We clean supermarkets and hospital corridors under contract, and night staff are hard to find. We want a self-driving floor sweeper that picks up dust and litter by itself. We will own the machines and pay for their repairs.

1. Volume and price: 2,000 a year, at a works price of about €8,000 each.
2. Space: it passes a gap of 870 mm, turns round in an aisle of 1,100 mm, and parks in a bay 900 mm deep and 1,000 mm high.
3. Mass: 80 kg empty.
4. Cleaning: a strip at least 600 mm wide in one pass, right up to the foot of the shelves. It takes fine dust and litter up to 10 x 50 mm, and holds at least 10 L of dust and 1 L of litter.
5. Travel: 1 m/s on the level. With 5 kg of dirt aboard it cleans on 4 degree ramps and drives on 8 degree ramps. It crosses door sills of 10 mm.
6. Power: 24 V, 1,000 W at most in normal work, and three hours on a charge.
7. Docking: it charges by itself on our docks. Their two contacts are 80 mm apart and 125 mm above the floor.
8. Safety: it works among the public. It must stop when it touches someone, before a stair, at a stop button, and when power fails.
9. Handling: one person can push a dead machine by its handle. Someone may lean on that handle with 300 N.
10. Spills: a drink spilled on top must not reach the electrics.
11. Upkeep: cleaners empty it and change its main brush without tools. A technician reaches battery and fuses behind a single cover.
12. Maker: a sheet-metal and plastics shop with assembly by hand. It has no foundry, and its press brake folds to an inside radius of one sheet thickness.

---

**Turning in the aisle**

The 1,100 mm aisle decides the running gear. A steered wheel on a 430 mm wheelbase with 60 degrees of lock turns about a point 248 mm from its centre line. Its outer front brush then swings at 787 mm, and a U-turn takes about 1,400 mm. So I use two driven wheels on one axle line and two swivel castors 430 mm ahead. Turning about the middle of the axle, the front brushes swing at 633 mm on one side and the other side needs 362 mm, 995 mm in all.

I reckon the drive for 94 kg, about 10 kg more than the machine weighs with 5 kg of dirt. On 8 degrees that pulls back with 94 x 9.81 x sin 8° = 128 N. With 2 % rolling drag it is 147 N, or 6.3 N m at each 171.5 mm wheel. A direct-drive hub motor of 8 N m rated and 16 N m peak does this without a gearbox. Each axle is held on its 17 mm flats between an aluminium block and an 8 mm steel cap. A third of the weight, 307 N, acts 63 mm outside the block and bends the 20 mm axle to about 30 MPa.

Each wheel has a spring-applied brake of 8 N m, which falls in when power fails. The pair gives 187 N and stops the loaded machine from 1 m/s in 0.25 m on the level. A lever at each rear corner latches its brake off for pushing, and a switch there opens the stop circuit.

**Litter that won't go through a pipe**

Suction alone would be simplest, but a 50 mm piece can jam in a pipe of 42 mm bore. I therefore split the dirt. A roller of 90 mm at 1,200 rpm sweeps litter up a rubber flap into a tray, and air drawn from the roof above the tray carries the dust to a 12 L bag. The roller's bristles are only 436 mm long, so two side brushes bring dirt in from the edges. They sweep about 725 mm and stand proud of the body, so they reach the foot of a shelf.

The roller needs about 1 N m. A 125 W motor gives 0.4 N m at 3,000 rpm, and a 30:12 toothed belt makes 1.0 N m of it. That leaves no margin, so the roller's torque must be measured before release.

A roller fixed to the frame would strike a 10 mm sill or miss a hollow. I hang its deck on two parallel rockers. An actuator of 300 N lifts it by a pin in slotted lugs, against roughly 100 N of deck. At work the pin drops 10 mm and the deck rides on two gauge wheels, with the bristles 2.5 mm into the floor. It can then rise 18.5 mm and sink 7.5 mm. For transit it goes up 30 mm.

The fan is a bought 560 W unit that pulls 24 kPa when the hose is blocked. Bag box, lid and plenum must bear that, so they are glass-filled PA6; about 1.3 kN presses on the lid. The stress and sag of their flat walls have still to be worked out. The fan's can is also the duct to the rear louvres, which keeps warm air out of the body.

**Folded frame, moulded skin**

With no foundry, the frame is either welded tube or folded sheet. Tube needs welding jigs and hand work on every machine. Laser-cut sheet locates itself by keys in slots and is screwed together, and at €8,000 that settles it. The chassis is 5 mm, the lower side frames and shelf 4 mm, the upper frames 3 mm. Threads are cut no larger than the sheet is thick; thinner sheet gets clinch nuts. With all of it in S235 the machine would weigh 88.6 kg. Chassis, shelf and top plate are therefore aluminium of the same gauge, and so is the fill tube that is welded to the shelf. That saves 6.2 + 4.4 + 1.1 + 0.3 = 12.0 kg and leaves 76.6 kg. The side frames stay S235, because their narrow lugs and thin walls carry the wheels' and the handle's twist.

Chassis and top plate are flat, so they can be 6061-T6. It yields at 240 MPa, no lower than S235, but gives three times as much. The shelf has two folded lugs and is 5754-H111, which folds to one thickness and yields at 80 MPa. When someone leans on the handle, the rear foot of each upper frame presses on the shelf with about 320 N between two lugs of the lower frame. That is 8.5 N m, or 32 MPa over 100 mm of its width. The shelf's own lugs are a weak spot: a push of about 80 N on the rear panel's upper screws starts to bend them, where steel would bear 230 N. They must be widened threefold or become steel brackets. Aluminium also costs more, and its threads wear sooner at repairs; a worn one is bored out for a wire insert.

The castor bridge is S355. The drives can push with 2 x 16 / 0.0858 = 373 N, and three folded aprons behind the bumper take that into the frame.

The covers are injection moulded, most of them 3.5 mm thick; 2,000 a year carries the moulds. Upper shell and front panel are PP, which flows the whole way round the shell. The others are ABS. Their screw tabs and bosses are moulded in, and holes across the draw are drilled in a jig.

The handle is a 25 x 1.5 mm steel tube on aluminium stubs. Of 300 N straight down, 222 N acts square to its sloping plane, 206 mm beyond the stubs. That is 22.8 N m a leg, and 37 MPa in the tube. The stub sees about 45 MPa at its upper threaded holes, inside the saddle.

**Power and stopping**

Cleaning up 4 degrees, I count 560 W for the fan, about 150 for the roller's motor, 50 for the side brushes, 150 for driving against the slope and the roller's drag, 60 for electronics and 30 to hold the brakes and contactor, about 1,000 W in all. A bought LiFePO4 battery of 40 Ah holds about 1,020 Wh. Three hours leave 340 W on average, which is enough only with the fan at about a fifth of its power and the brushes at about half their rated load. At full suction the charge lasts about 1.3 hours.

The lidar looks out through a slot above the bumper. A downward camera watches for stairs, backed by six infrared sensors. The front pair sees the floor 380 mm ahead of the castors, against 100 mm to answer and 250 mm to stop. Hollow rubber edges on bumper and doors open the stop circuit through an air switch. The stop button has two contacts, one for the contactor and drive enable, one for the brakes.

Grommets line the round cable holes in chassis and shelf. The console's leads run along its hinge line and the doors' air tubes pass close to their pins, so they twist and aren't pulled. A stretch hose follows the deck.

**Assembly and upkeep**

Wheels, castors, deck and side brushes go under the chassis first. The lower frames, doors, bumper and boards follow, then the shelf with fan and hose already on it, the upper frames and computer, the covers, and the handle. The battery slides in from behind, the rear panel closes it in, and bag box and console come last.

The console tips up for the bag. The tray slides out through the left door. Two thumb screws free the roller's end cap, and the roller follows the same way. Four outside screws remove the rear panel and lay open battery, plug and fuses. Openings in the top gutter have collars 6.5 mm high, and a hose drains it to the floor.

**Check against the brief**

- Price: not costed. Folded sheet, bought drives and brackets that serve both sides work toward it; the aluminium works against it.
- Space: met, at about 725 mm wide (limit 870), 995 mm to turn (1,100), 790 mm long (900) and 873 mm high (1,000).
- Mass: not shown. I estimate 76.6 kg, and about 2 kg of cables make it 78.6 kg. With the missing edges that is too near 80 kg; the machine must be weighed, and lightened if over.
- Cleaning: width met at about 725 mm against 600; 12 L and 1.3 L met against 10 and 1. Pick-up is to be tested.
- Travel: 1 m/s is met, as 150 W at 8 N m makes 1.6 m/s; both ramps are met, at 6.3 N m or less. Downhill the brakes need more room, so the controller holds the machine to about 0.8 m/s on 4 degrees and 0.6 on 8. The deck has the travel for sills; the push over them is to be tested.
- Power: to be tested. The estimate lies right at 1,000 W, so the controller slows the fan on ramps whenever the draw would pass that. A stall of every drive at once briefly exceeds it. Three hours isn't shown: it takes reduced suction and the whole charge, with nothing left for ageing. If run time or pick-up falls short there, the battery must grow, and its added weight be saved elsewhere.
- Docking: to be checked. The contacts lie at 80 and 125 mm as asked, but stand only about 1 mm out from the rear panel, and the hollow edge that this panel still needs would stand out about 13 mm; the dock must be measured for room for that edge.
- Safety: button and power failure met, with brakes of 187 N against 128 N on 8 degrees. Stopping before a stair is open: it uses 350 of 380 mm, 100 of them assumed, so the answering time must be measured and those speeds set by it; finding the stair is to be tested. Contact is covered at the front and doors, with the force still to be tested. From 1 m/s it runs on 0.25 m after a touch and the edge yields only about 10 mm, so the controller slows it near people whom the lidar sees; the test must set that speed, about 0.08 m/s to stop within those 10 mm if the brakes take 0.1 s to answer, which costs cleaning time. For anyone the lidar misses, the edge must be deeper and the speed among the public lower, as no edge that fits here yields 0.25 m. Contact is missed at the rear and its corners, which have no edge and rely on ultrasonic sensors, a camera and slow reversing. Corner covers, fender caps, rear panel and the handle's hoop, which reaches about 80 mm behind that panel, must get hollow edges too, placed where neither the dock nor a hand on the grips presses them, with a further channel in the air switch. Their run round the fenders and brake levers, and the way of their air tubes to the switch, have still to be worked out.
- Handling: the handle's strength is met, at 45 MPa in the stubs, which yield at 240; pushing is to be tested.
- Spills: to be tested.
- Upkeep: met; bag, tray and roller come out by hand, and one panel covers battery and fuses.
- Maker: met for folds, all at one thickness, and no made piece is cast. Who turns and mills the spindles, stubs and blocks has to be asked.

One weak spot remains in the wiring. Several board sockets share a plug type and rely on distance and a correctly laid harness; they must get keyed plugs. The door switches' plugs fit only the two door sockets, and work in either.

The model that follows doesn't have the hollow edges for the rear, its corners and the handle; they must be added before release.

design.py (build123d, millimetres) builds the pieces and their assembly, and ends with product, the parts list, where each made piece names the folder of its shop programs. Its other words: bodies: what moves as one, the first standing still; joins: how the copies of a body hold; joints: a tree, each at 0 in the pose drawn; stops: copies that meet at the end of a range; loops: pins that close a linkage; couples: gears, screws, belts and cables; rolls: how it runs on the floor; cables: drawn only; order: each copy with the way it comes from, and how far; show: about six seconds of the product at work; along: threaded on before the wire is fixed; slings: cloth or cord fast to two bodies; yearly: how many are made in a year; spec: the ratings, loads, sizes and flows of such a product; drives: what moves each axis. Part 1 of 5:

FILE: design.py
"""Autonomous floor sweeper. It drives toward -y; +x is its left flank."""
import math
from functools import cache

from build123d import *


ADD, CUT, KEEP = Mode.ADD, Mode.SUBTRACT, Mode.INTERSECT
UP, DOWN = (Align.CENTER, Align.CENTER, Align.MIN), (Align.CENTER, Align.CENTER, Align.MAX)
SIDES = (1, -1)  # left, right
X, Y, Z = Vector(1, 0, 0), Vector(0, 1, 0), Vector(0, 0, 1)


def tan(degrees):
    return math.tan(math.radians(degrees))


def polar(r, degrees):
    return r * math.cos(math.radians(degrees)), r * math.sin(math.radians(degrees))


def both(points):
    """The points of the left side, and their images on the right."""
    return [(s * p[0], *p[1:]) for s in SIDES for p in points]


def facing(origin, normal, x_dir=None):
    """A place whose z axis is the normal."""
    normal = Vector(normal).normalized()
    x_dir = Vector(x_dir or ((1, 0, 0) if abs(normal.X) < 0.7 else (0, 1, 0)))
    return Location(Plane(origin, x_dir - normal * x_dir.dot(normal), normal))


def block(x, y, z):
    """A box between two limits on each axis."""
    return Solid.make_box(abs(x[1] - x[0]), abs(y[1] - y[0]), abs(z[1] - z[0]), Plane((min(x), min(y), min(z))))


def peg(place, d, length, draft=0.0):
    """A cylinder that stands on a place; with draft it narrows toward its tip."""
    tip = d / 2 - length * tan(draft)
    return Solid.make_cone(d / 2, tip, length, Plane(place)) if draft else Solid.make_cylinder(d / 2, length, Plane(place))


def bore(place, d, depth, above=0.0):
    """A hole that runs from a place against its z axis."""
    return Solid.make_cylinder(d / 2, depth + above, Plane(place * Pos(0, 0, -depth)))


def outline(corners):
    """A closed outline through corners (u, v) or (u, v, radius)."""
    edges, ends = [], []
    for before, here, after in zip(corners[-1:] + corners[:-1], corners, corners[1:] + corners[:1]):
        corner = Vector(*here[:2])
        if len(here) > 2 and here[2]:
            back, on = ((Vector(*p[:2]) - corner).normalized() for p in (before, after))
            half = math.radians(back.get_angle(on)) / 2
            start, end = (corner + way * (here[2] / math.tan(half)) for way in (back, on))
            edges.append(Edge.make_three_point_arc(start, corner + (back + on).normalized() * (here[2] / math.sin(half) - here[2]), end))
            ends.append((start, end))
        else:
            ends.append((corner, corner))
    edges += [Edge.make_line(a[1], b[0]) for a, b in zip(ends, ends[1:] + ends[:1]) if (a[1] - b[0]).length > 1e-6]
    face = Face(Wire.combine(edges)[0])
    return face if face.normal_at().Z > 0 else -face


def rounded(u, v, r):
    """The corners of a rounded rectangle between two limits on each axis."""
    return [(u[0], v[0], r), (u[1], v[0], r), (u[1], v[1], r), (u[0], v[1], r)]


def grown(corners, by):
    """The corners of an anticlockwise outline, set out all round."""
    out = []
    for before, here, after in zip(corners[-1:] + corners[:-1], corners, corners[1:] + corners[:1]):
        a, b = (Vector(*here[:2]) - Vector(*before[:2])).normalized(), (Vector(*after[:2]) - Vector(*here[:2])).normalized()
        shift = Vector(a.Y + b.Y, -a.X - b.X) * (by / (1 + a.dot(b)))
        radius = here[2] if len(here) > 2 else 0
        out.append((here[0] + shift.X, here[1] + shift.Y, radius and max(radius + by * math.copysign(1, a.cross(b).Z), 0.5)))
    return out


def drafted(plane, corners, start, end, draft):
    """A prism on an anticlockwise outline, from one offset of a plane to another. It is true to size on the plane, and narrows along the normal."""
    return Solid.make_loft([plane.offset(at) * outline(grown(corners, -at * tan(draft))).outer_wire() for at in (start, end)], ruled=True)


def set_off(points, by):
    """An open row of points, moved square to itself, to the left of its run."""
    out = []
    for k, (u, v) in enumerate(points):
        (u0, v0), (u1, v1) = points[max(k - 1, 0)], points[min(k + 1, len(points) - 1)]
        run = math.hypot(u1 - u0, v1 - v0)
        out.append((u - by * (v1 - v0) / run, v + by * (u1 - u0) / run))
    return out


def resampled(points, count):
    """Evenly spaced points on a smooth curve through the given ones."""
    curve = Edge.make_spline([Vector(*p) for p in points])
    return [tuple(curve @ (k / (count - 1)))[: len(points[0])] for k in range(count)]


# ---------------------------------------------------------------- the skin
WALL = 3.5  # moulded covers
SEAM = 1.5  # gap between covers
DRAFT = 1.0
# the body's outline at three heights: z, front, rear, half width, y of the widest place, fullness in front and behind
HULL = [(178, -289, 345, 286.5, 22, 2.5, 4.1), (490, -251, 322, 247, 38, 2.65, 3.95), (800, -190, 290, 194, 54, 2.7, 3.85)]
CENTRE_Y = HULL[1][4]
CHASSIS_Z = 176  # top of the chassis, on which the covers stand
SLOT_Z = 217  # top of the lidar slot
LAP = WALL + 0.5  # the upper shell's shoulder stands so far outside the dark panels, and laps over them
WAIST, FLARE = 12, 28  # above the shoulder the shell draws in by WAIST, over about FLARE
# curves on the flank, as (y, z) from front to rear
LIGHT_LINE = [(-155, 170), (-151, 217), (-147, 260), (-141, 302), (-132, 344), (-118, 381), (-96, 413), (-65, 441), (-20, 466), (45, 493), (119, 521), (190, 547), (260, 571), (390, 607)]
CREASE = [(-176, 150), (-172, 220), (-167, 271), (-159, 326), (-146, 371), (-123, 415), (-92, 453), (-41, 496), (15, 526), (86, 556), (164, 588), (245, 617), (390, 655)]
LIGHT_W, LIGHT_H = 24, 5.5  # the red lens: width and crown
DOOR_Y = -152  # seam between bumper and door, and front edge of the side panel
PANEL_REAR = [(171, CHASSIS_Z), (198, 186), (217, 206), (225, 240), (226, 300), (225, 400), (222, 500), (221, 531)]  # rear seam of the side panel
LIGHT_SEAM = [PANEL_REAR[-1], (177, 571)]  # it runs on at a slant, through the joint of two lenses
DOOR_LOW = [(DOOR_Y, 56), (140, 39)]
DOOR_REAR = [DOOR_LOW[1], (148, 100), (161, 143), PANEL_REAR[0]]
REAR_SEAM_X = 155  # between corner cover and rear panel
FENDER_AT, FENDER_R, FENDER_TOP, FENDER_ROUND, FENDER_BLEND = (238, 247), 75, 188, 60, 26
FACET_AT, FACET_R, FACET_LEAN = (210, 231), 99, 2  # the flatter face on each fender, which takes its cap
FENDER_LOW = 42
RIM_SLOPE, RIM_Z = 16, 715  # the rim's plane rises to the rear; RIM_Z is its height at y = 0
RIM_PLANE = Plane((0, 0, RIM_Z), (1, 0, 0), (0, -tan(RIM_SLOPE), 1))
FLOOR_SLOPE, FLOOR_Z = 14.3, 698  # likewise the floor of the gutter inside the rim
FLOOR = Plane((0, 0, FLOOR_Z), (1, 0, 0), (0, -tan(FLOOR_SLOPE), 1))
FRONT_PANEL = [(-150, 180), (150, 180), (91, 633, 18), (-91, 633, 18)]  # (x, z)
FRONT = Plane.XZ.offset(235)  # its normal points forward
FLANK_X = 250
FLANK = Plane.YZ.offset(FLANK_X)  # curves on the flank are true to size on this plane


def hull_row(z):
    """The outline's sizes at any height, on a parabola through the three rows."""
    weights = [math.prod((z - b[0]) / (a[0] - b[0]) for b in HULL if b is not a) for a in HULL]
    return [sum(w * row[k] for w, row in zip(weights, HULL)) for k in range(1, 7)]


def outside_oval(x, y, front, rear, half, widest, full_front, full_rear):
    """How far a point lies outside an egg-shaped outline."""
    long, n = (widest - front, full_front) if y < widest else (rear - widest, full_rear)
    u, v = abs(x) / half, abs(y - widest) / long
    size = (u**n + v**n) ** (1 / n)
    return (size - 1) / math.hypot((u / size) ** (n - 1) / half, (v / size) ** (n - 1) / long)


def outside_hull(x, y, z):
    return outside_oval(x, y, *hull_row(z))


CREASE_POINTS = resampled(CREASE, 40)


def outside_waist(x, y, z):
    """The upper shell: it meets the hull at the crease, and runs in from there."""
    k = min(range(len(CREASE_POINTS) - 1), key=lambda i: sum(math.dist((y, z), p) for p in CREASE_POINTS[i : i + 2]))
    (y0, z0), (y1, z1) = CREASE_POINTS[k : k + 2]
    above = ((y1 - y0) * (z - z0) - (z1 - z0) * (y - y0)) / math.hypot(y1 - y0, z1 - z0)
    return outside_hull(x, y, z) + WAIST * math.tanh(max(above, 0) / FLARE)


def outside_fender(x, y, z):
    """The hull with a round fender blended on at each rear corner."""
    out = math.dist((abs(x), y), FENDER_AT) - FENDER_R + FENDER_ROUND + (z - 120) * tan(3)
    up = z - FENDER_TOP + FENDER_ROUND
    fender, body = math.hypot(max(out, 0), max(up, 0)) + min(max(out, up), 0) - FENDER_ROUND, outside_hull(x, y, z)
    blend = max(1 - abs(fender - body) / FENDER_BLEND, 0)
    return min(fender, body) - blend**3 * FENDER_BLEND / 6


def reach(miss, far=420.0):
    """The distance, under far, at which miss() turns positive."""
    near = 1.0
    for _ in range(22):
        middle = (near + far) / 2
        near, far = (near, middle) if miss(middle) > 0 else (middle, far)
    return middle


def spot(surface, out, bearing, height):
    """The point of a surface, set out by out, at a bearing from the rear (0) to the front (180). height is its z, or gives it from y."""
    def at(r):
        y, x = polar(r, bearing)
        return x, y + CENTRE_Y, height(y + CENTRE_Y) if callable(height) else height

    return at(reach(lambda r: surface(*at(r)) - out))


def closed(left, steps):
    """A closed, symmetric section through the points of its left half, in four smooth quarters."""
    points = [Vector(p) for p in left + [(-x, y, z) for x, y, z in left[-2::-1]]]
    steps = [float(s) for s in (*steps, *(2 * steps[-1] - s for s in steps[-2::-1]))]
    curve, half = Edge.make_spline(points[:-1], periodic=True, parameters=steps).geom_adaptor(), len(left) - 1
    ends = (0, half // 2, half, 2 * half - half // 2, 2 * half)
    ways = [Vector(curve.DN(steps[k], 1)) for k in ends]
    return Wire([Edge.make_spline(points[a : b + 1], ways[k : k + 2], parameters=steps[a : b + 1], scale=False) for k, (a, b) in enumerate(zip(ends, ends[1:]))])


def ring(surface, out, height, bearings=range(0, 181, 6)):
    return closed([spot(surface, out, b, height) for b in bearings], list(bearings))


@cache
def hull(out=0.0):
    return Solid.make_loft([ring(outside_hull, out, z) for z in range(20, 861, 140)])


@cache
def shouldered(out, top, foot):
    """The body of the upper shell: one loft below the crease and one above it, which ends top above the rim's plane."""
    count = 45
    points = [on_skin("left", y, z, LAP).position for y, z in CREASE[1:-1]]
    way = [(0, 633), (18, 630), *((math.degrees(math.atan2(p.X, p.Y - CENTRE_Y)), p.Z) for p in points[::-1]), (132, 175), (142, 135), (162, 120), (180, 120)]
    crease = [(b / 5, z) for b, z in resampled([(5 * b, z) for b, z in way], count)]
    steps = [k / (count - 1) for k in range(count)]
    ahead, behind = ([180 * u * (1 + lean * (1 - u)) for u in steps] for lean in (0.6, -0.6))  # the lofts run off the crease square to it
    rim = [spot(outside_waist, out, b, lambda y: rim_z(y) + top) for b in ahead]

    def section(surface, share, bearings, heights):
        return closed([spot(surface, out, b + share * (e - b), z + share * (h - z)) for (b, z), e, h in zip(crease, bearings, heights)], steps)

    upper = [*(section(outside_waist, share, ahead, [p[2] for p in rim]) for share in (0, 0.04, 0.09, 0.15, 0.22, 0.3, 0.4, 0.52, 0.66, 0.82)), closed(rim, steps)]
    lower = [section(outside_hull, share, behind, [foot] * count) for share in (1, 0.8, 0.6, 0.42, 0.26, 0.12)]
    faces = [Face(lower[0]), *Shell.make_loft([*lower, upper[0]]).faces(), *Shell.make_loft(upper).faces(), Face(upper[-1])]
    return Solid(Shell(faces))


@cache
def fendered(out):
    bearings = [0, 7, 14, 20, 25, *(29 + 2.5 * k for k in range(17)), 73, 78, 85, 95, 110, 127, 145, 162, 180]
    heights = [20, 50, 80, 105, 125, 141, 154, 165, 174, 182, 190, 198, 207, 218, 232, 250, 275, 310, 360, 430, 520, 630]
    return Solid.make_loft([ring(outside_fender, out, z, bearings) for z in heights])


def on_skin(x, y, z, out=0.0, surface=outside_hull):
    """The place on the skin, facing out, that has two given coordinates; the third is "left", "front" or "rear"."""
    way = {"left": 1, "rear": 1, "front": -1}[x if isinstance(x, str) else y]
    spot = lambda r: (way * r, y, z) if isinstance(x, str) else (x, CENTRE_Y + way * r, z)
    point = Vector(spot(reach(lambda r: surface(*spot(r)) - out)))
    normal = [surface(*(point + step)) - surface(*(point - step)) for step in (Vector(1, 0, 0), Vector(0, 1, 0), Vector(0, 0, 1))]
    return facing(point, normal)


def other_side(place):
    """The image of a place on the right side."""
    p, n, u = place.position, Plane(place).z_dir, Plane(place).x_dir
    return facing((-p.X, p.Y, p.Z), (-n.X, n.Y, n.Z), (-u.X, u.Y, u.Z))


def rim_z(y):
    return RIM_Z + y * tan(RIM_SLOPE)


def floor_z(y):
    return FLOOR_Z + y * tan(FLOOR_SLOPE)


def over(plane, up=0.0):
    """All that lies above a plane, set off by up."""
    return Solid.make_box(1000, 1200, 500, Plane(plane.from_local_coords((-500, -600, up)), plane.x_dir, plane.z_dir))


def flank(runs, gap=0.0, span=(-120, 80), draft=0.0):
    """A prism across the left flank. Its outline is smooth runs of (y, z), anticlockwise, end to end, less gap all round; it widens outward by the draft."""
    corners, wires = [p for run in runs for p in run[:-1]], []
    for at in span:
        points, edges, k = [Vector(*p[:2]) for p in grown(corners, at * tan(draft) - gap)], [], 0
        for run in runs:
            row = (points + points[:1])[k : k + len(run)]
            along = [sum(map(math.dist, run[:i], run[1 : i + 1])) + 0.0 for i in range(len(run))]
            edges.append(Edge.make_spline(row, parameters=along) if len(run) > 2 else Edge.make_line(*row))
            k += len(run) - 1
        wires.append(FLANK.offset(at) * Wire(edges))
    return Solid.make_loft(wires, ruled=True)


def joined(*rows):
    """Runs for flank(): the rows of points, and straight lines from each to the next."""
    runs = []
    for row, after in zip(rows, rows[1:] + rows[:1]):
        runs += [row] * (len(row) > 1) + [[row[-1], after[0]]] * (row[-1] != after[0])
    return runs


# ---------------------------------------------------------------- covers
# A moulded piece has a form: its skin, the room that the core takes out of it, and the region that its edges bound.
SHELF_Z, NOSE_Z = 368, 221.5  # tops of the shelf and of the plate over the lidar slot
TAB_W, TAB_T, TAB_RIB, TAB_END, TAB_SLOPE = 26, 3, 2.2, 11, 1.6  # screw tabs inside the covers
PILOT, BOSS, SMALL_PILOT, SMALL_BOSS = 2.7, 7.5, 2.3, 6  # for screws of 3.5 and 2.9 that form their own thread
CLEAR = {3: 3.4, 4: 4.5, 5: 5.5, 6: 6.6, 8: 9}
SONAR_D, SONAR_BEZEL = 18, 24
SONAR_Z, SONAR_X, FLANK_SONAR_Z, FLANK_SONAR_Y = 389, (48, 73), 256, (-101, -75)
UPPER = LAP - WAIST  # the upper shell and the front panel lie so far off the hull
FRONT_SONARS = [on_skin(s * x, "front", SONAR_Z, UPPER) for s in SIDES for x in SONAR_X]
FLANK_SONARS = [on_skin("left", y, FLANK_SONAR_Z) for y in FLANK_SONAR_Y]
REAR_SONARS = [on_skin(s * x, "rear", 262) for s in SIDES for x in SONAR_X]
TAB_TOP = TAB_T + (TAB_END + 3.8) * tan(TAB_SLOPE)  # where a screw's head bears
# where the tabs are screwed down: x, y and the height of the seat
SIDE_TABS = [(260, -52, CHASSIS_Z), (258, 138, CHASSIS_Z)]
CORNER_TABS = [(264, 200, CHASSIS_Z), (184, 262, SHELF_Z)]
FRONT_TABS = [*both([(100, -232, NOSE_Z)]), (0, -226, SHELF_Z)]
# the upper shell laps over the corner covers, which go on before it; their lower screws and those of the side panels come from under the chassis
NUTTED_TABS, PANEL_NUT_D = [*both(SIDE_TABS), *both(CORNER_TABS[:1])], 6
CAP_TABS = [(279, 243, 108), (279, 266, 108)]  # these hang under their bracket
CAP_SCREWS = [facing((x, y, z - TAB_TOP), -Z) for x, y, z in both(CAP_TABS)]
DOOR_HOLES, DOOR_SEATS = [(249.5, -127), (268.5, -72)], (86, 150)  # each of a door's two arms holds it by two tabs
DOOR_TABS = [(x, y, z) for z in DOOR_SEATS for x, y in DOOR_HOLES]


def tab(at, way, length=75, wide=TAB_W, up=1):
    """A ribbed tab with a flat seat, which runs from beside its screw along way into the cover's wall."""
    wires = []
    for run in (0, length):
        half, floor, rib = wide / 2 + run * tan(DRAFT), TAB_T + run * tan(TAB_SLOPE), TAB_RIB + 2 * run * tan(DRAFT)
        high = floor + 1 + run * 0.2
        section = [(-half, 0), (half, 0), (half, high), (half - rib, high), (half - rib, floor), (rib - half, floor), (rib - half, high), (-half, high)]
        wires.append(Plane(Vector(at) + Vector(way) * (run - TAB_END), Z.cross(Vector(way)) * up, way) * outline(section).outer_wire())
    return Solid.make_loft(wires, ruled=True)


def tab_hole_d(at):
    return PANEL_NUT_D if at in NUTTED_TABS else CLEAR[3 if at[2] == NOSE_Z else 4]


def tab_holes(tabs):
    return [bore(Pos(at), tab_hole_d(at), 1, 6) for at in tabs]


def sonar_holes(places):
    return [bore(place, SONAR_D, 8, 2) for place in places]


def moulding(form, drilled=()):
    """The piece that a form gives, with the holes that are drilled afterwards."""
    skin, room, region = form
    with BuildPart() as piece:
        add(skin)
        add(room, mode=CUT)
        if region:
            add(region, mode=KEEP)
        if drilled:
            add(drilled, mode=CUT)
    return piece.part


def right_hand(left):
    with BuildPart() as piece:
        add(mirror(left, Plane.YZ, mode=Mode.PRIVATE))
    return piece.part


# handle: its hoop lies in a plane that rises to the rear; v runs up that plane from where the legs leave the shell
HANDLE_X, HANDLE_ROOT, HANDLE_SLOPE = 199, (209, 668), 42.4
HANDLE = Plane((0, *HANDLE_ROOT), (1, 0, 0), (0, -tan(HANDLE_SLOPE), 1))
STUB_D, BOOT_V, BOOT_W = 27, (-70, 80), 44
BOOT_STUDS, BOOT_STUD_D = (-62, 69), 4  # each boot is pushed into two holes of the shell
BOOT_OPENING = [(-47, -4, 4), (-18, -14.3, 40), (30, -14.3, 20), (46, -4, 4), (46, 7, 4), (33, 14.3, 20), (-20, 14.3, 40), (-47, 6, 4)]  # where the leg passes: v, and across


def on_handle(v, across=0.0):
    """(y, z) of a point on the flank, v along the handle's leg."""
    return tuple(HANDLE.from_local_coords((0, v, across)))[1:]


def handle_opening(side):
    """The slot in the upper shell that a leg of the handle passes."""
    corners = [(*on_handle(v, w), 15) for v, w in ((-55, -16), (62, -16), (62, 16), (-55, 16))]
    slot = drafted(Plane.YZ.offset(HANDLE_X), corners, -45, 180, -DRAFT)
    return slot if side > 0 else slot.mirror(Plane.YZ)


STUD_SEATS = [facing(on_skin("left", *on_handle(v), LAP, outside_waist).position, X) for v in BOOT_STUDS]
STUD_HOLES = STUD_SEATS + [other_side(p) for p in STUD_SEATS]
RIM_H, RIM_WALL, RIM_SCREW_IN, RIM_PAD = 17, 3, 8.5, 6
RIM_BEARINGS = list(range(0, 181, 6))
RIM_LINE = [spot(outside_hull, UPPER + 1, b, rim_z)[:2] for b in RIM_BEARINGS]


def rim_points(inset):
    """The left half of the rim's outline, seen from above and set in."""
    mirrored = [(-x, y) for x, y in RIM_LINE]
    return set_off([mirrored[1], *RIM_LINE, mirrored[-2]], -inset)[1:-1]


def rim_loft(*levels):
    """A body through rings of the rim's outline: (inset, plane's height at y, rise above it)."""
    return Solid.make_loft([closed([(x, y, height(y) + up) for x, y in rim_points(inset)], RIM_BEARINGS) for inset, height, up in levels], ruled=True)


RIM_SCREWS = both([(x, y, rim_z(y) - RIM_PAD) for x, y in (rim_points(RIM_SCREW_IN)[k] for k in (3, 11, 19, 26))])


def shell_region(gap=0.0):
    """All that lies above the light line."""
    return flank(joined(LIGHT_LINE, [(390, 900)], [(-400, 900)], [(-400, LIGHT_LINE[0][1])]), gap, (-600, 100))


def on_cheek(x, z):
    """A level place on the inside of the shell's front; its x axis points inward."""
    wall = on_skin(x, "front", z, LAP - WALL, outside_waist)
    return facing(wall.position, Z, -Plane(wall).z_dir)


# Ribs inside the shell's front cheeks end in tongues, which drop into slots of the nose plate and the shelf. A slot holds its tongue
# square to the wall only, and lets it go along the wall as the shell shrinks and swells. Pointed ends draw the springy cheeks in; those at the shelf enter first.
TONGUE, TONGUE_T, TONGUE_PLAY, TONGUE_POINT, RIB_CLEAR = (6, 14), 1.8, (0.5, 3), (3, 6.5), 3  # play across and along the wall; the point's lead and length
TONGUE_L = {NOSE_Z: 5.5, SHELF_Z: 12}
TONGUES = {z: [on_cheek(s * x, z) for s in SIDES for x in row] for z, row in ((NOSE_Z, (160, 212)), (SHELF_Z, (140,)))}


def tongue(place):
    """From the rib's foot down to its point."""
    (lead, point), length = TONGUE_POINT, TONGUE_L[round(place.position.Z, 1)]
    taper = length * tan(DRAFT / 2)
    levels = [(0, 0, TONGUE_T / 2), (length, taper, TONGUE_T / 2 - taper), (length + point, lead, TONGUE_T / 4)]
    return Solid.make_loft([Plane(place).offset(RIB_CLEAR - down) * outline(rounded((TONGUE[0] + less, TONGUE[1] - less), (-half, half), 0)).outer_wire() for down, less, half in levels], ruled=True)


def cheek_rib(place):
    return drafted(Plane(place).offset(RIB_CLEAR), rounded((-3, TONGUE[1]), (-TONGUE_T / 2, TONGUE_T / 2), 0), 0, 150, -DRAFT / 2) + tongue(place)


GATE_FLAT = (12, 317.2, 591)  # width, face and top of a flat at the rear edge, where the gate is cut off


@cache
def form_upper_shell():
    width, face, top = GATE_FLAT
    with BuildPart() as skin:
        add(shouldered(LAP, 0, 80))
        add(block((-width / 2, width / 2), (face - 3, face), (top - 12, top)))
    with BuildPart() as room:
        add(shouldered(LAP - WALL, -RIM_WALL, 70))
        add([peg(Pos(at), 9, 8, -DRAFT) for at in RIM_SCREWS], mode=CUT)
        add([cheek_rib(place) for row in TONGUES.values() for place in row], mode=CUT)
    with BuildPart() as region:
        add(shell_region())
        add(block((-400, 400), (-450, 450), (0, SLOT_Z)), mode=CUT)
        add([Solid.make_cylinder(6, 14, Plane(place * Pos(sum(TONGUE) / 2, 0, -12))) for place in TONGUES[NOSE_Z]])  # the tongues reach below the edge
        add(drafted(FRONT, grown(FRONT_PANEL, 0.5), -80, 80, 0), mode=CUT)
        add(rim_loft((12, rim_z, -8), (12.3, rim_z, 4)), mode=CUT)  # leaves a flange for the rim
        add([bore(Pos(at), 3.8, 1, 12) for at in RIM_SCREWS], mode=CUT)
    return skin.part, room.part, region.part


def make_upper_shell():
    return moulding(form_upper_shell(), [handle_opening(s) for s in SIDES] + [bore(p, BOOT_STUD_D, 10, 4) for p in STUD_HOLES])


SCOOP = Plane((0, -232, 515), (1, 0, 0), (0, -1, 0.46))  # the floor of the scoop
SCOOP_TOP, SCOOP_LOW, SCOOP_HALF, SCOOP_ROOF = 90, -50, (50, 88), 46  # its roof leans so that a camera looks down at the floor ahead
FLOOR_CAMERA = facing((0, -197, 606), (0, -tan(SCOOP_ROOF), -1))


def scoop(more):
    wires = []
    for out in (0, 50):
        side, top = out * 0.42, SCOOP_TOP + out * 0.4
        corners = [(-SCOOP_HALF[1] - side, SCOOP_LOW), (SCOOP_HALF[1] + side, SCOOP_LOW), (SCOOP_HALF[0] + side, top, 12 + out / 5), (-SCOOP_HALF[0] - side, top, 12 + out / 5)]
        wires.append(SCOOP.offset(out - more) * outline(grown(corners, more * 0.7)).outer_wire())
    return Solid.make_loft(wires, ruled=True)


@cache
def form_front_panel():
    with BuildPart() as skin:
        add(hull(UPPER))
        add(block((-175, 175), (-320, -170), (190, 660)), mode=KEEP)
        add(scoop(0), mode=CUT)
    with BuildPart() as room:
        add(hull(UPPER - WALL))
        add([scoop(WALL), *(tab(at, (0, -1, 0)) for at in FRONT_TABS)], mode=CUT)
    with BuildPart() as region:
        add(drafted(FRONT, grown(FRONT_PANEL, -0.5), -80, 90, 0))
        add(block((-200, 200), (-350, -100), (100, SLOT_Z)), mode=CUT)
        add(drafted(Plane.XZ.offset(205), rounded((-35, 35), (598.5, 611), 4), -25, 25, 2), mode=CUT)  # the camera's window
    return skin.part, room.part, region.part


def make_front_panel():
    return moulding(form_front_panel(), tab_holes(FRONT_TABS) + sonar_holes(FRONT_SONARS))


# The side panels come off by themselves, and lay open the power board and the drivers. A lip tucks under the upper shell, two ribs
# stand against the shelf's edge, and two screws behind the door hold the foot
PANEL_TOP, PANEL_LIP = set_off(LIGHT_LINE, -1), [(50, 485), (170, 528), (162, 543.5), (54, 503)]
SHELF_HALF, PANEL_RIBS = 243, [rounded((y - 0.7, y + 0.7), (SHELF_Z - 12, SHELF_Z + 8), 0) for y in (20, 150)]
LAMP_HOLE, LAMP_D = on_skin("left", 60, 485), 6  # for the lights' lead


@cache
def form_side_panel():
    with BuildPart() as skin:
        add(hull())
        add(block((195, 320), (-200, 270), (140, 610)), mode=KEEP)
    with BuildPart() as room:
        add(hull(-WALL))
        add([tab(at, (1, 0, 0)) for at in SIDE_TABS], mode=CUT)
        add([drafted(Plane.YZ.offset(SHELF_HALF + 0.3), rib, 0, 22, -1.5) for rib in PANEL_RIBS], mode=CUT)
    with BuildPart() as region:
        add(flank(joined([(-200, CHASSIS_Z)], *([(y - SEAM, z) for y, z in row] for row in (PANEL_REAR, LIGHT_SEAM)), [(-200, 600)])))
        add(flank(joined([(400, 150)], PANEL_TOP[::-1])), mode=KEEP)
        add(drafted(FLANK, PANEL_LIP, -60, 60, 0))
        add(block((100, 350), (-250, DOOR_Y), (100, 300)), mode=CUT)
    return skin.part, room.part, region.part


@cache
def make_side_panel_left():
    return moulding(form_side_panel(), tab_holes(SIDE_TABS) + sonar_holes(FLANK_SONARS) + [bore(LAMP_HOLE, LAMP_D, 8, 2)])


def make_side_panel_right():
    return right_hand(make_side_panel_left())


LATCH_X, LATCH_Z = 279, 120  # floor and middle of the latch's pocket
LATCH_POCKET, KEEPER_POCKET = rounded((103, 200), (101, 139), 9), rounded((120, 179), (103, 137), 9)
LATCH_SCREWS, KEEPER_SCREWS = ([facing((LATCH_X + 1.5, y, LATCH_Z + s * dz), (1, 0, 0)) for s in SIDES] for y, dz in ((139, 12), (170, 11)))


def pocket(corners, more, screws):
    """The recess for the latch; with more, the wall and the bosses behind it."""
    with BuildPart() as recess:
        add(drafted(Plane.YZ.offset(LATCH_X), grown(corners, more), -more, 40, -3))
        if more:
            add([peg(p * Pos(0, 0, -2) * Rot(180, 0, 0), SMALL_BOSS, 9, 2) for p in screws])
    return recess.part


@cache
def form_door():
    with BuildPart() as skin:
        add(hull())
        add(block((228, 330), (-185, 205), (25, 200)), mode=KEEP)
        add(pocket(LATCH_POCKET, 0, []), mode=CUT)
    with BuildPart() as room:
        add(hull(-WALL))
        add([pocket(LATCH_POCKET, 3, LATCH_SCREWS), *(tab(at, (1, 0, 0), 45) for at in DOOR_TABS)], mode=CUT)
    with BuildPart() as region:
        add(flank(joined(DOOR_LOW, DOOR_REAR, [(DOOR_Y, CHASSIS_Z)]), SEAM))
        add([bore(p, SMALL_PILOT, 14, 2) for p in LATCH_SCREWS], mode=CUT)
    return skin.part, room.part, region.part


DOOR_TUBE, AIR_WAY = on_skin("left", -128, 65), 5  # the safety edge's air tube passes here


@cache
def make_door_left():
    return moulding(form_door(), tab_holes(DOOR_TABS) + [bore(DOOR_TUBE, AIR_WAY, 6, 1)])


def make_door_right():
    return right_hand(make_door_left())


CAP_OUTLINE = [(229, 10), (420, 10), (420, 146), (229, 146, 42)]
CAP_X = 252  # the cap ends here, behind the fender
RELEASE_NOTCH = [(140, 72), (208, 74, 9), (208, 98, 9), (140, 100)]  # (x, z): the brake's hand release is worked here


def cap_opening(more=0.0):
    return drafted(Plane.YZ.offset(FENDER_AT[0] + FENDER_R), grown(CAP_OUTLINE, more), CAP_X - more - FENDER_AT[0] - FENDER_R, 30, -1.5)


def facet(out):
    radius = lambda z: FACET_R + out - (z - 100) * tan(FACET_LEAN)
    return Solid.make_cone(radius(10), radius(210), 200, Plane((*FACET_AT, 10), (-1, 0, 0), (0, 0, 1)))


def faceted(out):
    """The fendered hull, with the crown of its left fender taken off."""
    with BuildPart() as crown:
        with BuildSketch(Plane.XY.offset(12)):
            Polygon((285, 196), (340, 196), (340, 350), (229, 350), (229, 312), align=None)
        extrude(amount=168)
        add(facet(out), mode=CUT)
    with BuildPart() as body:
        add(fendered(out))
        add(block((REAR_SEAM_X + out - 6, 340), (110 + out, 380), (26 + out, 620 - out)), mode=KEEP)
        add(crown.part, mode=CUT)
    return body.part


@cache
def form_corner_cover():
    with BuildPart() as skin:
        add(faceted(0))
        add(pocket(KEEPER_POCKET, 0, []), mode=CUT)
    with BuildPart() as room:
        add(faceted(-WALL))
        add([pocket(KEEPER_POCKET, 3, KEEPER_SCREWS), *(tab(at, (1, 0, 0), 85) for at in CORNER_TABS)], mode=CUT)
    with BuildPart() as region:
        add(flank(joined([(400, 20)], [(400, 600)], LIGHT_SEAM[::-1], PANEL_REAR[::-1], DOOR_REAR[::-1], [(DOOR_LOW[1][0], 20)]), span=(REAR_SEAM_X - FLANK_X + 0.5, 90)))
        add(over(Plane((FLANK_X, 240, 574), (0, 1, 0.29), (-tan(2), -0.29, 1))), mode=CUT)
        add(over(Plane((300, 0, FENDER_LOW), (0, 1, 0), (0, 0, -1))), mode=CUT)
        add([cap_opening(), drafted(Plane.XZ, RELEASE_NOTCH, -375, -300, 0)], mode=CUT)
        add([bore(p, SMALL_PILOT, 14, 2) for p in KEEPER_SCREWS], mode=CUT)
    return skin.part, room.part, region.part


@cache
def make_corner_cover_left():
    return moulding(form_corner_cover(), tab_holes(CORNER_TABS))


def make_corner_cover_right():
    return right_hand(make_corner_cover_left())


@cache
def form_fender_cap():
    with BuildPart() as room:
        add(facet(-WALL))
        add([tab(at, (1, 0, 0), 55, 18, -1) for at in CAP_TABS], mode=CUT)
    with BuildPart() as region:
        add(cap_opening(-SEAM))
        add(block((200, 350), (200, 450), (0, FENDER_LOW)), mode=CUT)
    return facet(0), room.part, region.part


@cache
def make_fender_cap_left():
    return moulding(form_fender_cap(), [bore(p, CLEAR[4], 5, 1) for p in CAP_SCREWS[:2]])


def make_fender_cap_right():
    return right_hand(make_fender_cap_left())


REAR = Plane((0, 330, 0), (-1, 0, 0), (0, 1, 0))
CAMERA_EARS, CAMERA_DEEP = 47, 16  # depth cameras: half the pitch of their screws, lens face to ears
REAR_CAMERA = facing((0, 312, 535), (0, 1, 0))
MAIN_SWITCH, CHARGE_SOCKET = on_skin(-35, "rear", 346), on_skin(35, "rear", 346)
PANEL_HOLE = 22.3  # IEC 60947-5-1, for 22 mm switches
CONTACT_X, CONTACT_Z, CONTACT_SIZE = 40, 125, (44, 30)
CONTACT_Y, SHELF_REAR = 329, 312  # faces of the bracket that carries the dock contacts, and of the shelf's lugs
HATCH_LUG_X, HATCH_LUG_Z, HATCH_WELL = 97, 465, 11
HATCH_SCREWS = [facing((x, y + TAB_T, z), Y) for x, y, z in both([(72, CONTACT_Y, 154), (HATCH_LUG_X, SHELF_REAR, HATCH_LUG_Z)])]
VENT_Z, VENT_PITCH, VENTS, VENT_HALF = 387, 13, 8, 69
# the fan's can opens onto the louvres, and its mouth presses into a foam frame on the panel
MOUTH, MOUTH_HALF, MOUTH_SEAL, MOUTH_GAP = Plane(on_skin(0, "rear", 431, -WALL)), (84, 69), 10, 7
MOUTH_FRAME = rounded((-MOUTH_HALF[0], MOUTH_HALF[0]), (-MOUTH_HALF[1], MOUTH_HALF[1]), 3)
MOUTH_OPENING = grown(MOUTH_FRAME, -13)


def ear_screws(camera, ears=CAMERA_EARS, back=CAMERA_DEEP + 2):
    """A camera's screws, which go in from behind."""
    return [camera * Pos(s * ears, 0, -back) * Rot(180, 0, 0) for s in SIDES]


def bosses(screws, grip, length, deep=16):
    """Cored bosses under screws that pass grip of another piece."""
    return [peg(p * Pos(0, 0, -grip) * Rot(180, 0, 0), SMALL_BOSS, length, -DRAFT * 1.5) - peg(p * Pos(0, 0, 1 - grip) * Rot(180, 0, 0), SMALL_PILOT, deep + 1) for p in screws]


@cache
def form_rear_panel():
    with BuildPart() as skin:
        add(hull())
        add(block((-190, 190), (280, 380), (25, 630)), mode=KEEP)
        add([peg(p, HATCH_WELL, 22, -2) for p in HATCH_SCREWS], mode=CUT)
    with BuildPart() as room:
        add(hull(-WALL))
        add([*(peg(p * Pos(0, 0, -TAB_T), HATCH_WELL + 5, 25, -2) for p in HATCH_SCREWS), *bosses(ear_screws(REAR_CAMERA), 2, 24)], mode=CUT)
    with BuildPart() as region:
        add(block((0.5 - REAR_SEAM_X, REAR_SEAM_X - 0.5), (270, 380), (FENDER_LOW, 610)))
        add(shell_region(-0.5), mode=CUT)
        openings = [rounded((-VENT_HALF, VENT_HALF), (z, z + 6), 2.8) for z in range(VENT_Z, VENT_Z + VENTS * VENT_PITCH, VENT_PITCH)]
        openings.append(rounded((-35, 35), (526, 544), 8))
        openings += [rounded((s * CONTACT_X - CONTACT_SIZE[0] / 2, s * CONTACT_X + CONTACT_SIZE[0] / 2), (CONTACT_Z - CONTACT_SIZE[1] / 2, CONTACT_Z + CONTACT_SIZE[1] / 2), 4) for s in SIDES]
        add([drafted(REAR, corners, -22, 35, 0) for corners in openings], mode=CUT)
    return skin.part, room.part, region.part


def make_rear_panel():
    return moulding(form_rear_panel(), [bore(p, CLEAR[4], TAB_T + 1, 1) for p in HATCH_SCREWS] + sonar_holes(REAR_SONARS) + [bore(p, PANEL_HOLE, 8, 2) for p in (MAIN_SWITCH, CHARGE_SOCKET)])


# bumper: the left half of its outline at the foot of the wall, at the chamfer and at the top, from the front to the door
BUMPER_LEVELS = (25, 160, CHASSIS_Z + 3)
BUMPER = [
    [(0, -335), (50, -333), (97, -324), (130, -312), (162, -297), (186, -293), (211, -297), (238, -301), (264, -294), (286, -275), (299, -245), (296, -213), (281, -184), (274, -166), (272, -145)],
    [(0, -313), (50, -310), (97, -300), (128, -290), (158, -280), (182, -277), (208, -284), (234, -288), (257, -282), (276, -265), (289, -240), (287, -213), (273, -186), (266, -167), (265, -145)],
    [(0, -290), (49, -287), (94, -277), (124, -267), (153, -257), (182, -255), (212, -262), (233, -265), (247, -261), (260, -250), (268, -233), (265, -211), (254, -189), (250, -168), (256, -145)],
]
BUMPER_LOW = [(0, 33), (45, 35), (85, 43), (120, 54), (150, 62), (185, 65), (250, 65), (330, 60)]  # (x, z) of its lower edge
BUMPER_SCREWS = both([(157, -235, BUMPER_LEVELS[2])])
BUMPER_REAR_SCREWS = both([(100, -166, BUMPER_LEVELS[2])])
BUMPER_SINK = 6.8  # for ISO 10642 M3
BUMPER_TUBE = facing((0, -332, 43), -Y)  # for the safety edge's air tube
LIDAR_Y, LIDAR_HEAD = -238, 54


def whole(half):
    """A row of points from the far right to the far left, given its left half."""
    return [(-p[0], *p[1:]) for p in half[:0:-1]] + list(half)


def bumper_edge(level, inset=0.0, z=None):
    points = set_off(whole(BUMPER[level]), inset)
    steps = whole(BUMPER[1])
    along = [sum(map(math.dist, steps[:k], steps[1 : k + 1])) + 0.0 for k in range(len(steps))]
    return Edge.make_spline([Vector(x, y, z or BUMPER_LEVELS[level]) for x, y in points], parameters=along)


def bumper_body(edges, back):
    wires = []
    for edge in edges:
        a, b = edge @ 0, edge @ 1
        corners = [b, Vector(b.X, back, b.Z), Vector(a.X, back, a.Z), a]
        wires.append(Wire([edge, *(Edge.make_line(p, q) for p, q in zip(corners, corners[1:]))]))
    return Solid.make_loft(wires, ruled=True)


@cache
def form_bumper():
    skin = bumper_body([bumper_edge(k) for k in range(3)], -135)
    room = bumper_body([bumper_edge(0, WALL, 24), bumper_edge(1, WALL, 158.5), bumper_edge(2, 1.6, CHASSIS_Z)], -130)
    with BuildPart() as region:
        with BuildSketch(Plane.XZ.offset(120)):
            with BuildLine():
                low = Spline(whole(BUMPER_LOW))
                Polyline(low @ 1, (330, 200), (-330, 200), low @ 0)
            make_face()
        extrude(amount=240)
        add(over(Plane((0, DOOR_Y - 0.5, CHASSIS_Z), (1, 0, 0), (0, 1, -tan(0.6)))), mode=CUT)
        add(bore(Pos(0, LIDAR_Y, 185), LIDAR_HEAD + 8, 15), mode=CUT)
    return skin, room, region.part


def make_bumper():
    with BuildPart() as bumper:
        add(moulding(form_bumper(), [bore(BUMPER_TUBE, AIR_WAY, 8, 1), *(bore(p, SMALL_PILOT, 12) for p in EDGE_SCREWS)]))
        with Locations(*BUMPER_SCREWS, *BUMPER_REAR_SCREWS):
            CounterSinkHole(CLEAR[3] / 2, BUMPER_SINK / 2, 4, 90)
    return bumper.part


# air-wave safety edges: a hollow EPDM profile on an adhesive foot, plugged at its ends
EDGE_W, EDGE_TUBE, EDGE_RISE, EDGE_FOOT = 18, 13, 10, 3.3


def safety_edge(places, plug):
    """Lofted through places whose z points off the wall and whose y points up it. It is solid for so many places from each end."""
    half, r = EDGE_W / 2, EDGE_TUBE / 2
    with BuildSketch() as section:
        with BuildLine():
            Polyline((7, r), (3.5, r), (3.5, half), (0.1, half), (0.1, -half), (3.5, -half), (3.5, -r), (7, -r))
            ThreePointArc((7, -r), (7 + r, 0), (7, r))
        make_face()
    planes = [Plane(p.position, Plane(p).z_dir, -Plane(p).x_dir) for p in places]
    with BuildPart() as edge:
        add(Solid.make_loft([plane * section.face().outer_wire() for plane in planes]))
        add(Solid.make_loft([plane * Pos(7, 0) * Wire.make_circle(r - 2) for plane in planes[plug:-plug]]), mode=CUT)
    return edge.part


def along_bumper(shares):
    """Places on the line of the front safety edge, from its right end (0) to its left (1)."""
    foot, top, low = bumper_edge(0), bumper_edge(1), Edge.make_spline([Vector(p) for p in whole(BUMPER_LOW)])
    heights, places = [low @ (k / 200) for k in range(201)], []
    for share in shares:
        t = (0.09 + 0.82 * share) * foot.param_at(1)
        a, b, along = Vector(foot.geom_adaptor().Value(t)), Vector(top.geom_adaptor().Value(t)), Vector(foot.geom_adaptor().DN(t, 1))
        x = (a + (b - a) * 0.25).X
        p, q = next((p, q) for p, q in zip(heights, heights[1:]) if p.X <= x <= q.X)
        z = p.Y + (q.Y - p.Y) * (x - p.X) / (q.X - p.X) + EDGE_RISE
        up = (b - a).normalized()
        places.append(Location(Plane(a + (b - a) * ((z - a.Z) / (b.Z - a.Z)), up.cross(along.cross(up)), along.cross(up))))
    return places


EDGE_SCREWS = [place * Pos(0, 0, EDGE_FOOT) for place in along_bumper((0.01, 0.99))]


def make_front_edge():
    """Its foot runs on past the tube's ends, and a screw keeps each from peeling."""
    with BuildPart() as edge:
        add(safety_edge(along_bumper(k / 57 for k in range(58)), 2))
        with Locations(*EDGE_SCREWS):
            Box(22, EDGE_W + 2, 14, align=UP, mode=CUT)
        drill(EDGE_SCREWS, CLEAR[3], 5)
    return edge.part


@cache
def make_side_edge_left():
    (y0, z0), (y1, z1) = DOOR_LOW
    places = [on_skin("left", y0 + 6 + (y1 - y0 - 12) * u, z0 + (z1 - z0) * u + EDGE_RISE) for u in (0, 0.02, 0.08, 0.17, 0.28, 0.41, 0.55, 0.7, 0.83, 0.93, 0.98, 1)]
    with BuildPart() as edge:
        add(safety_edge(places, 1))
        for end in (places[0] * facing((0, 0, 7), -X), places[-1] * facing((0, 0, 7), X)):
            add(peg(end * Pos(0, 0, -1), EDGE_TUBE - 2, 3, 8))  # the heads of its plugs
    return edge.part


def make_side_edge_right():
    return right_hand(make_side_edge_left())


# red lenses along the edge of the upper shell; those on the flanks lie over LED tape. Each has its line of draw, as an angle from +x.
LENS_WALL, LENS_FOOT, LENS_DRAW = 2.5, 0.12, {"side": 0, "corner": 40, "rear": 90}
LENS_BOND = {"side": 0.17, "corner": 0.12, "rear": 0.12}  # the glue line
LENS_ENDS = (197, 217)  # y of the side lens's slanted end, at its upper and lower edge
LENS_TOP, LENS_LOW = (resampled(set_off(LIGHT_LINE, -by), 241) for by in (1, LIGHT_W))

def lens_feet(which):
    """Pairs of points on the dark panels, at the lens's upper and lower edge."""
    nearest = lambda row, axis, at: min(range(len(row)), key=lambda k: abs(row[k][axis] - at))
    if which == "side":
        first, square, rows = nearest(LENS_LOW, 1, SLOT_Z + 2), nearest(LENS_TOP, 0, LENS_ENDS[0]), []
        for row, end in zip((LENS_TOP, LENS_LOW), LENS_ENDS):
            line, skew = Edge.make_spline([Vector(p) for p in row[::4]]), nearest(row, 0, end) - square
            shares = [(first + (square - first) * k / 21 + skew * (k / 21) ** 4) / (len(row) - 1) for k in range(22)]
            rows.append([on_skin("left", *tuple(line @ share)[:2], LENS_BOND[which]).position for share in shares])
        return list(zip(*rows))

    def under_shell(bearing):
        height = lambda y: LENS_TOP[nearest(LENS_TOP, 0, y)][1] + (y - LENS_TOP[nearest(LENS_TOP, 0, y)][0]) * 0.28
        top, lean = spot(outside_hull, LENS_BOND[which], bearing, height), max(bearing - 31, 0) / 24
        return [Vector(top), Vector(spot(outside_hull, LENS_BOND[which], bearing - 3.7 * lean, top[2] - LIGHT_W + 1 + 5 * lean))]

    start, end = (55, 31) if which == "corner" else (30.2, -30.2)
    return [under_shell(start + (end - start) * k / 11) for k in range(12)]


def lens_sections(which, outer, inner):
    """Arches between two crowns; inner may be a depth, for a solid body behind the lens."""
    draw = Vector(*polar(1, LENS_DRAW[which]))
    wires = []
    for top, low in lens_feet(which):
        normal = Vector([outside_hull(*(top + step)) - outside_hull(*(top - step)) for step in (Vector(1, 0, 0), Vector(0, 1, 0), Vector(0, 0, 1))]).normalized()
        at = lambda share, height: top + (low - top) * share + draw * (height / draw.dot(normal))
        arch = lambda share, height: Edge.make_bezier(at(share, 0), at(share + 0.06, height * 4 / 3), at(0.94 - share, height * 4 / 3), at(1 - share, 0))
        if inner > 0:
            edges = [arch(*outer), Edge.make_line(at(1, 0), at(1 - LENS_FOOT, 0)), arch(LENS_FOOT, inner), Edge.make_line(at(LENS_FOOT, 0), at(0, 0))]
        else:
            corners = [at(1 - outer[0], 0), at(1 - outer[0], inner), at(outer[0], inner), at(outer[0], 0)]
            edges = [arch(*outer), *(Edge.make_line(p, q) for p, q in zip(corners, corners[1:]))]
        wires.append(Wire(edges))
    return wires


@cache
def lens(which):
    with BuildPart() as arch:
        add(Solid.make_loft(lens_sections(which, (0, LIGHT_H), LIGHT_H - LENS_WALL)))
    return arch.part


def make_side_lens_left():
    return lens("side")


def make_side_lens_right():
    return right_hand(lens("side"))


def make_corner_lens_left():
    return lens("corner")


def make_corner_lens_right():
    return right_hand(lens("corner"))


def make_rear_lens():
    return lens("rear")


@cache
def make_led_tape_left():
    wires = []
    for top, low in lens_feet("side")[1:-1]:
        a, b = (top + (low - top) * share + X * 0.05 for share in (0.32, 0.68))
        wires.append(Wire.make_polygon([a, b, b + Vector(1.6, 0, 0), a + Vector(1.6, 0, 0)]))
    with BuildPart() as tape:
        add(Solid.make_loft(wires))
    return tape.part


def make_led_tape_right():
    return right_hand(make_led_tape_left())


def boot_body(out, wider, deep):
    """A body whose left face follows the upper shell, out from it, over the oval round a leg of the handle."""
    middle, half, wires = sum(BOOT_V) / 2, (BOOT_V[1] - BOOT_V[0]) / 2 + wider, []
    for k in range(14):
        u = -math.cos(math.radians(12 + k * 12))
        w = (BOOT_W / 2 + wider) * (1 - abs(u) ** 3.2) ** (1 / 2.4)
        points = [on_skin("left", *on_handle(middle + half * u, w * s), LAP + out, outside_waist).position for s in (-1, -0.5, 0, 0.5, 1)]
        corners = [points[-1], Vector(deep, points[-1].Y, points[-1].Z), Vector(deep, points[0].Y, points[0].Z), points[0]]
        wires.append(Wire([Edge.make_spline(points, parameters=[0.0, 1, 2, 3, 4]), *(Edge.make_line(p, q) for p, q in zip(corners, corners[1:]))]))
    return Solid.make_loft(wires)


@cache
def form_handle_boot():
    with BuildPart() as region:
        add(block((100, 260), (120, 320), (560, 780)))
        add(drafted(Plane.YZ, [(*on_handle(v, w), r) for v, w, r in BOOT_OPENING], 90, 270, 0), mode=CUT)
    with BuildPart() as room:
        add(boot_body(0.1, 3, 110))
        add([bore(p, BOOT_STUD_D + 0.3, 6, 4) for p in STUD_SEATS], mode=CUT)
    return boot_body(3.1, 0, 120), room.part, region.part


@cache
def make_handle_boot_left():
    return moulding(form_handle_boot())


def make_handle_boot_right():
    return right_hand(make_handle_boot_left())


# top rim: a hollow bead round a gutter, whose floor is screwed to the frame
BAG_BOX = rounded((-128, 128), (-102, 118), 42)  # outline of the bag box where it passes that floor
STOP_V = 170  # the stop button, along the console
GUTTER = [(17, floor_z, 0), (15, rim_z, RIM_H - 3), (11.5, rim_z, RIM_H + 0.5)]


def on_floor(x, y, up=0.0):
    return facing(Vector(x, y, floor_z(y)) + FLOOR.z_dir * up, FLOOR.z_dir)


FLOOR_SCREWS = [on_floor(*p) for p in both([(150, -15), (150, 120)])]
PLATE_SCREWS = [on_floor(*p, -RIM_WALL) for p in both([(148, -62), (148, 55), (148, 172)])]
HINGE_X, HINGE_FOOT_Y = 54, 196
HINGE_FOOT_SCREWS = [on_floor(s * HINGE_X + dx, HINGE_FOOT_Y, 3) for s in SIDES for dx in (-13, 13)]
HOOD_SCREWS = [on_floor(s * 40, -136, 2) for s in SIDES]
CONSOLE_WAY, HOOD_WAY = (0, 176, 60), (0, -127, 16)  # holes for the stop button with the console's cables, and for the hood's
COLLAR_H, COLLAR_T = 6.5, 2.4  # a collar round every opening keeps spills in the gutter
DRAIN, DRAIN_D, DRAIN_BORE, DRAIN_L = (-66, -183), 9.5, 6, 17  # they leave at its low end, by a spigot and a hose to the floor
DRAIN_END = Pos(*DRAIN, floor_z(DRAIN[1]) - DRAIN_L)


def gutter_openings(wall, top):
    """The openings of the gutter's floor, from below it up to top; with a wall, the collars round them."""
    plans = [grown(BAG_BOX, 3), *(rounded((x - d / 2, x + d / 2), (y - d / 2, y + d / 2), 0.45 * d) for x, y, d in (CONSOLE_WAY, HOOD_WAY))]
    low = -1 if wall else -2 * RIM_WALL
    ring_at = lambda plan, up: (Plane.XY * outline(grown(plan, wall - up * tan(DRAFT))).outer_wire()).transform_geometry(Matrix([[1, 0, 0, 0], [0, 1, 0, 0], [0, tan(FLOOR_SLOPE), 1, FLOOR_Z + up]]))
    return [Solid.make_loft([ring_at(plan, up) for up in (low, top)], ruled=True) for plan in plans]


@cache
def form_top_rim():
    with BuildPart() as skin:
        add(rim_loft((-12, lambda y: 610, 0), (0, rim_z, -0.5), (2.2, rim_z, RIM_H - 7), (4, rim_z, RIM_H - 2.5), (7, rim_z, RIM_H)))
        add(rim_loft(*GUTTER), mode=CUT)
        add(gutter_openings(COLLAR_T + 0.3, COLLAR_H))
    with BuildPart() as room:
        add(rim_loft((-9, lambda y: 600, 0), (3, rim_z, -1), (5.2, rim_z, RIM_H - 7.5), (7, rim_z, RIM_H - RIM_WALL)))
        add(rim_loft((14, floor_z, -RIM_WALL / FLOOR.z_dir.Z), (12.4, rim_z, RIM_H)), mode=CUT)
        add([peg(Pos(at), BOSS, 26, -DRAFT) - peg(Pos(at), PILOT, 20) for at in RIM_SCREWS], mode=CUT)
        add(peg(DRAIN_END, DRAIN_D - 0.5, DRAIN_L, -DRAFT), mode=CUT)
    with BuildPart() as region:
        add(over(RIM_PLANE))
        add(rim_loft((12.6, lambda y: 605, 0), (12.6, rim_z, 2)))
        add([*gutter_openings(0, COLLAR_H + 2), peg(DRAIN_END * Pos(0, 0, -1), DRAIN_BORE, DRAIN_L + 4, DRAFT / 2)], mode=CUT)
    return skin.part, room.part, region.part


def make_top_rim():
    return moulding(form_top_rim(), [bore(p, CLEAR[4], 9, 1) for p in FLOOR_SCREWS + HINGE_FOOT_SCREWS + HOOD_SCREWS])


def make_gutter_light():
    """A flexible LED band, stuck to the inner wall of the rim."""
    def wall(up, proud):
        points = []
        for (x0, y0), (x1, y1) in zip(rim_points(GUTTER[0][0] + proud), rim_points(GUTTER[1][0] + proud)):
            share = up / (rim_z(y1) + GUTTER[1][2] - floor_z(y0))
            y = y0 + (y1 - y0) * share
            points.append((x0 + (x1 - x0) * share, y, floor_z(y) + up))
        return closed(points, RIM_BEARINGS)

    with BuildPart() as band:
        add(Solid.make_loft([wall(5, 0.12), wall(15, 0.12)], ruled=True))
        add(Solid.make_loft([wall(4, 2.2), wall(16, 2.2)], ruled=True), mode=CUT)
    return band.part


# console: a lid with the screen, built on its sloping top. Outlines as for the hull, at three depths.
CONSOLE = Location(Plane((0, 0, 784.5), (1, 0, 0), (0, -tan(7.1), 1)))
CONSOLE_ROWS = [(-120, (-219, 251.5, 173, 20, 2.75, 3.2)), (-12.5, (-165, 248.5, 168.5, 28, 3, 3.2)), (0, (-152.5, 235, 154, 28, 3.1, 3.2))]
CONSOLE_WALL, CONSOLE_GAP = 3, 16  # the gap lies between its edge and the gutter's floor
SCREEN_V, SCREEN_OPENING, SCREEN_BEVEL = 30, (236, 165), 6
SCREEN_SCREWS = [Pos(x, SCREEN_V + v, -SCREEN_BEVEL - 8) * Rot(180, 0, 0) for x, v in both([(132, -55), (132, 55)])]
WELL_V, WELL = -104, [(-42, 0, 16), (-30, -24, 16), (30, -24, 16), (42, 0, 16), (30, 24, 16), (-30, 24, 16)]  # the upward camera's well
TOP_CAMERA = Pos(0, WELL_V, -15)
STOP_WELL, STOP_DEEP = 42, 23
NICHE_HALF, NICHE_TOP, NICHE_BACK = 76, -19, -150
HINGE_V, HINGE_W = 231, -23  # the console's pivot
HINGE_PAD, HINGE_PADS = 3.5, [facing((s * HINGE_X, 239.8, -8.1), (0, 1, 1.08)) for s in SIDES]
HINGE_LEAF_SCREWS = [p * Pos(dx, 0, 0) for p in HINGE_PADS for dx in (-7, 7)]


def console_body(inset, depths):
    flat = lambda row: lambda x, y, z: outside_oval(x, y, *row)
    return Solid.make_loft([ring(flat(row), -by, z) for (_, row), by, z in zip(CONSOLE_ROWS, inset, depths)], ruled=True)


def screen_frame(more):
    half_u, half_v = SCREEN_OPENING[0] / 2 + more, SCREEN_OPENING[1] / 2 + more
    return rounded((-half_u, half_u), (SCREEN_V - half_v, SCREEN_V + half_v), 0)


@cache
def form_console():
    well, stop = Plane.XY.shift_origin((0, WELL_V, 0)), Pos(0, STOP_V, -STOP_DEEP)
    with BuildPart() as skin:
        add(console_body((0, 0, 0), [z for z, _ in CONSOLE_ROWS]))
        add(drafted(Plane.XY, screen_frame(0), -SCREEN_BEVEL + 1, 1, -45), mode=CUT)
        add(drafted(well, WELL, -12, 1, -40), mode=CUT)
        add(peg(stop, STOP_WELL - 1, STOP_DEEP + 1, -DRAFT), mode=CUT)
        add([drafted(Plane(p), rounded((-11.5, 11.5), (-4.2, 4.2), 3), 0, 3, -47) for p in HINGE_PADS], mode=CUT)  # flat seats for the hinges' screws
    with BuildPart() as niche:  # the recess that the camera's hood stands in
        plan = rounded((-NICHE_HALF, NICHE_HALF), (-260, NICHE_BACK), 10)
        add(drafted(Plane.XY.offset(-60), grown(plan, 2.4), -65, 59, -0.5))
        add(drafted(Plane.XY.offset(-125), grown(plan, 0.6), -1, 125, 0.5), mode=CUT)
    with BuildPart() as room:
        add(console_body((CONSOLE_WALL, CONSOLE_WALL, 1.3), (-121, -13.8, -CONSOLE_WALL)))
        add(drafted(Plane.XY.offset(-SCREEN_BEVEL), screen_frame(-3), 0, 4, -45), mode=CUT)
        add(drafted(well, grown(WELL, 3.9), -15, -1, -40), mode=CUT)
        add(peg(stop * Pos(0, 0, -CONSOLE_WALL), STOP_WELL + 5, STOP_DEEP + 2, -DRAFT), mode=CUT)
        add([drafted(Plane(p).offset(-HINGE_PAD), rounded((-13, 13), (-7, 7), 2), 0, 3, -47) for p in HINGE_PADS], mode=CUT)
        add([niche.part, *bosses(SCREEN_SCREWS, 2, 11, deep=9), *bosses(ear_screws(TOP_CAMERA), 2, 29)], mode=CUT)
    with BuildPart() as region:
        add(over(Plane(CONSOLE.inverse() * Location(FLOOR)), CONSOLE_GAP))
        add(drafted(Plane.XY, screen_frame(1 - SCREEN_BEVEL), -10, 2, 0), mode=CUT)
        add(drafted(well, rounded((-27, 27), (-9, 9), 8), -18, 0, 0), mode=CUT)
        add(bore(stop, PANEL_HOLE, 5, 1), mode=CUT)
        with BuildPart(mode=Mode.PRIVATE) as mouth:
            add(drafted(Plane.XZ.offset(200), [(-NICHE_HALF - 1, -130), (NICHE_HALF + 1, -130), (NICHE_HALF - 3, NICHE_TOP, 26), (3 - NICHE_HALF, NICHE_TOP, 26)], -44, 40, 0))
            add(drafted(Plane.XY.offset(-125), grown(plan, 0.55), -6, 125, 0.5), mode=KEEP)
        add(mouth.part, mode=CUT)
    return skin.part, room.part, region.part


def make_console():
    return moulding(form_console(), [bore(p, CLEAR[4], 6, 1) for p in HINGE_LEAF_SCREWS])


# hood of the front camera: it stands in the console's recess, and carries the power button
HOOD_Y, HOOD_HALF, HOOD_TOP, HOOD_DEEP, HOOD_WALL = -177, 71, 704, 24, 2.5
FRONT_CAMERA = facing((0, HOOD_Y + 6, 680), (0, -1, 0))
POWER_BUTTON_D, POWER_BUTTON_HOLE = 10, 10.2
POWER_BUTTON = facing((-40, HOOD_Y + 15, HOOD_TOP + 15 * tan(DRAFT)), (0, -tan(DRAFT), 1))
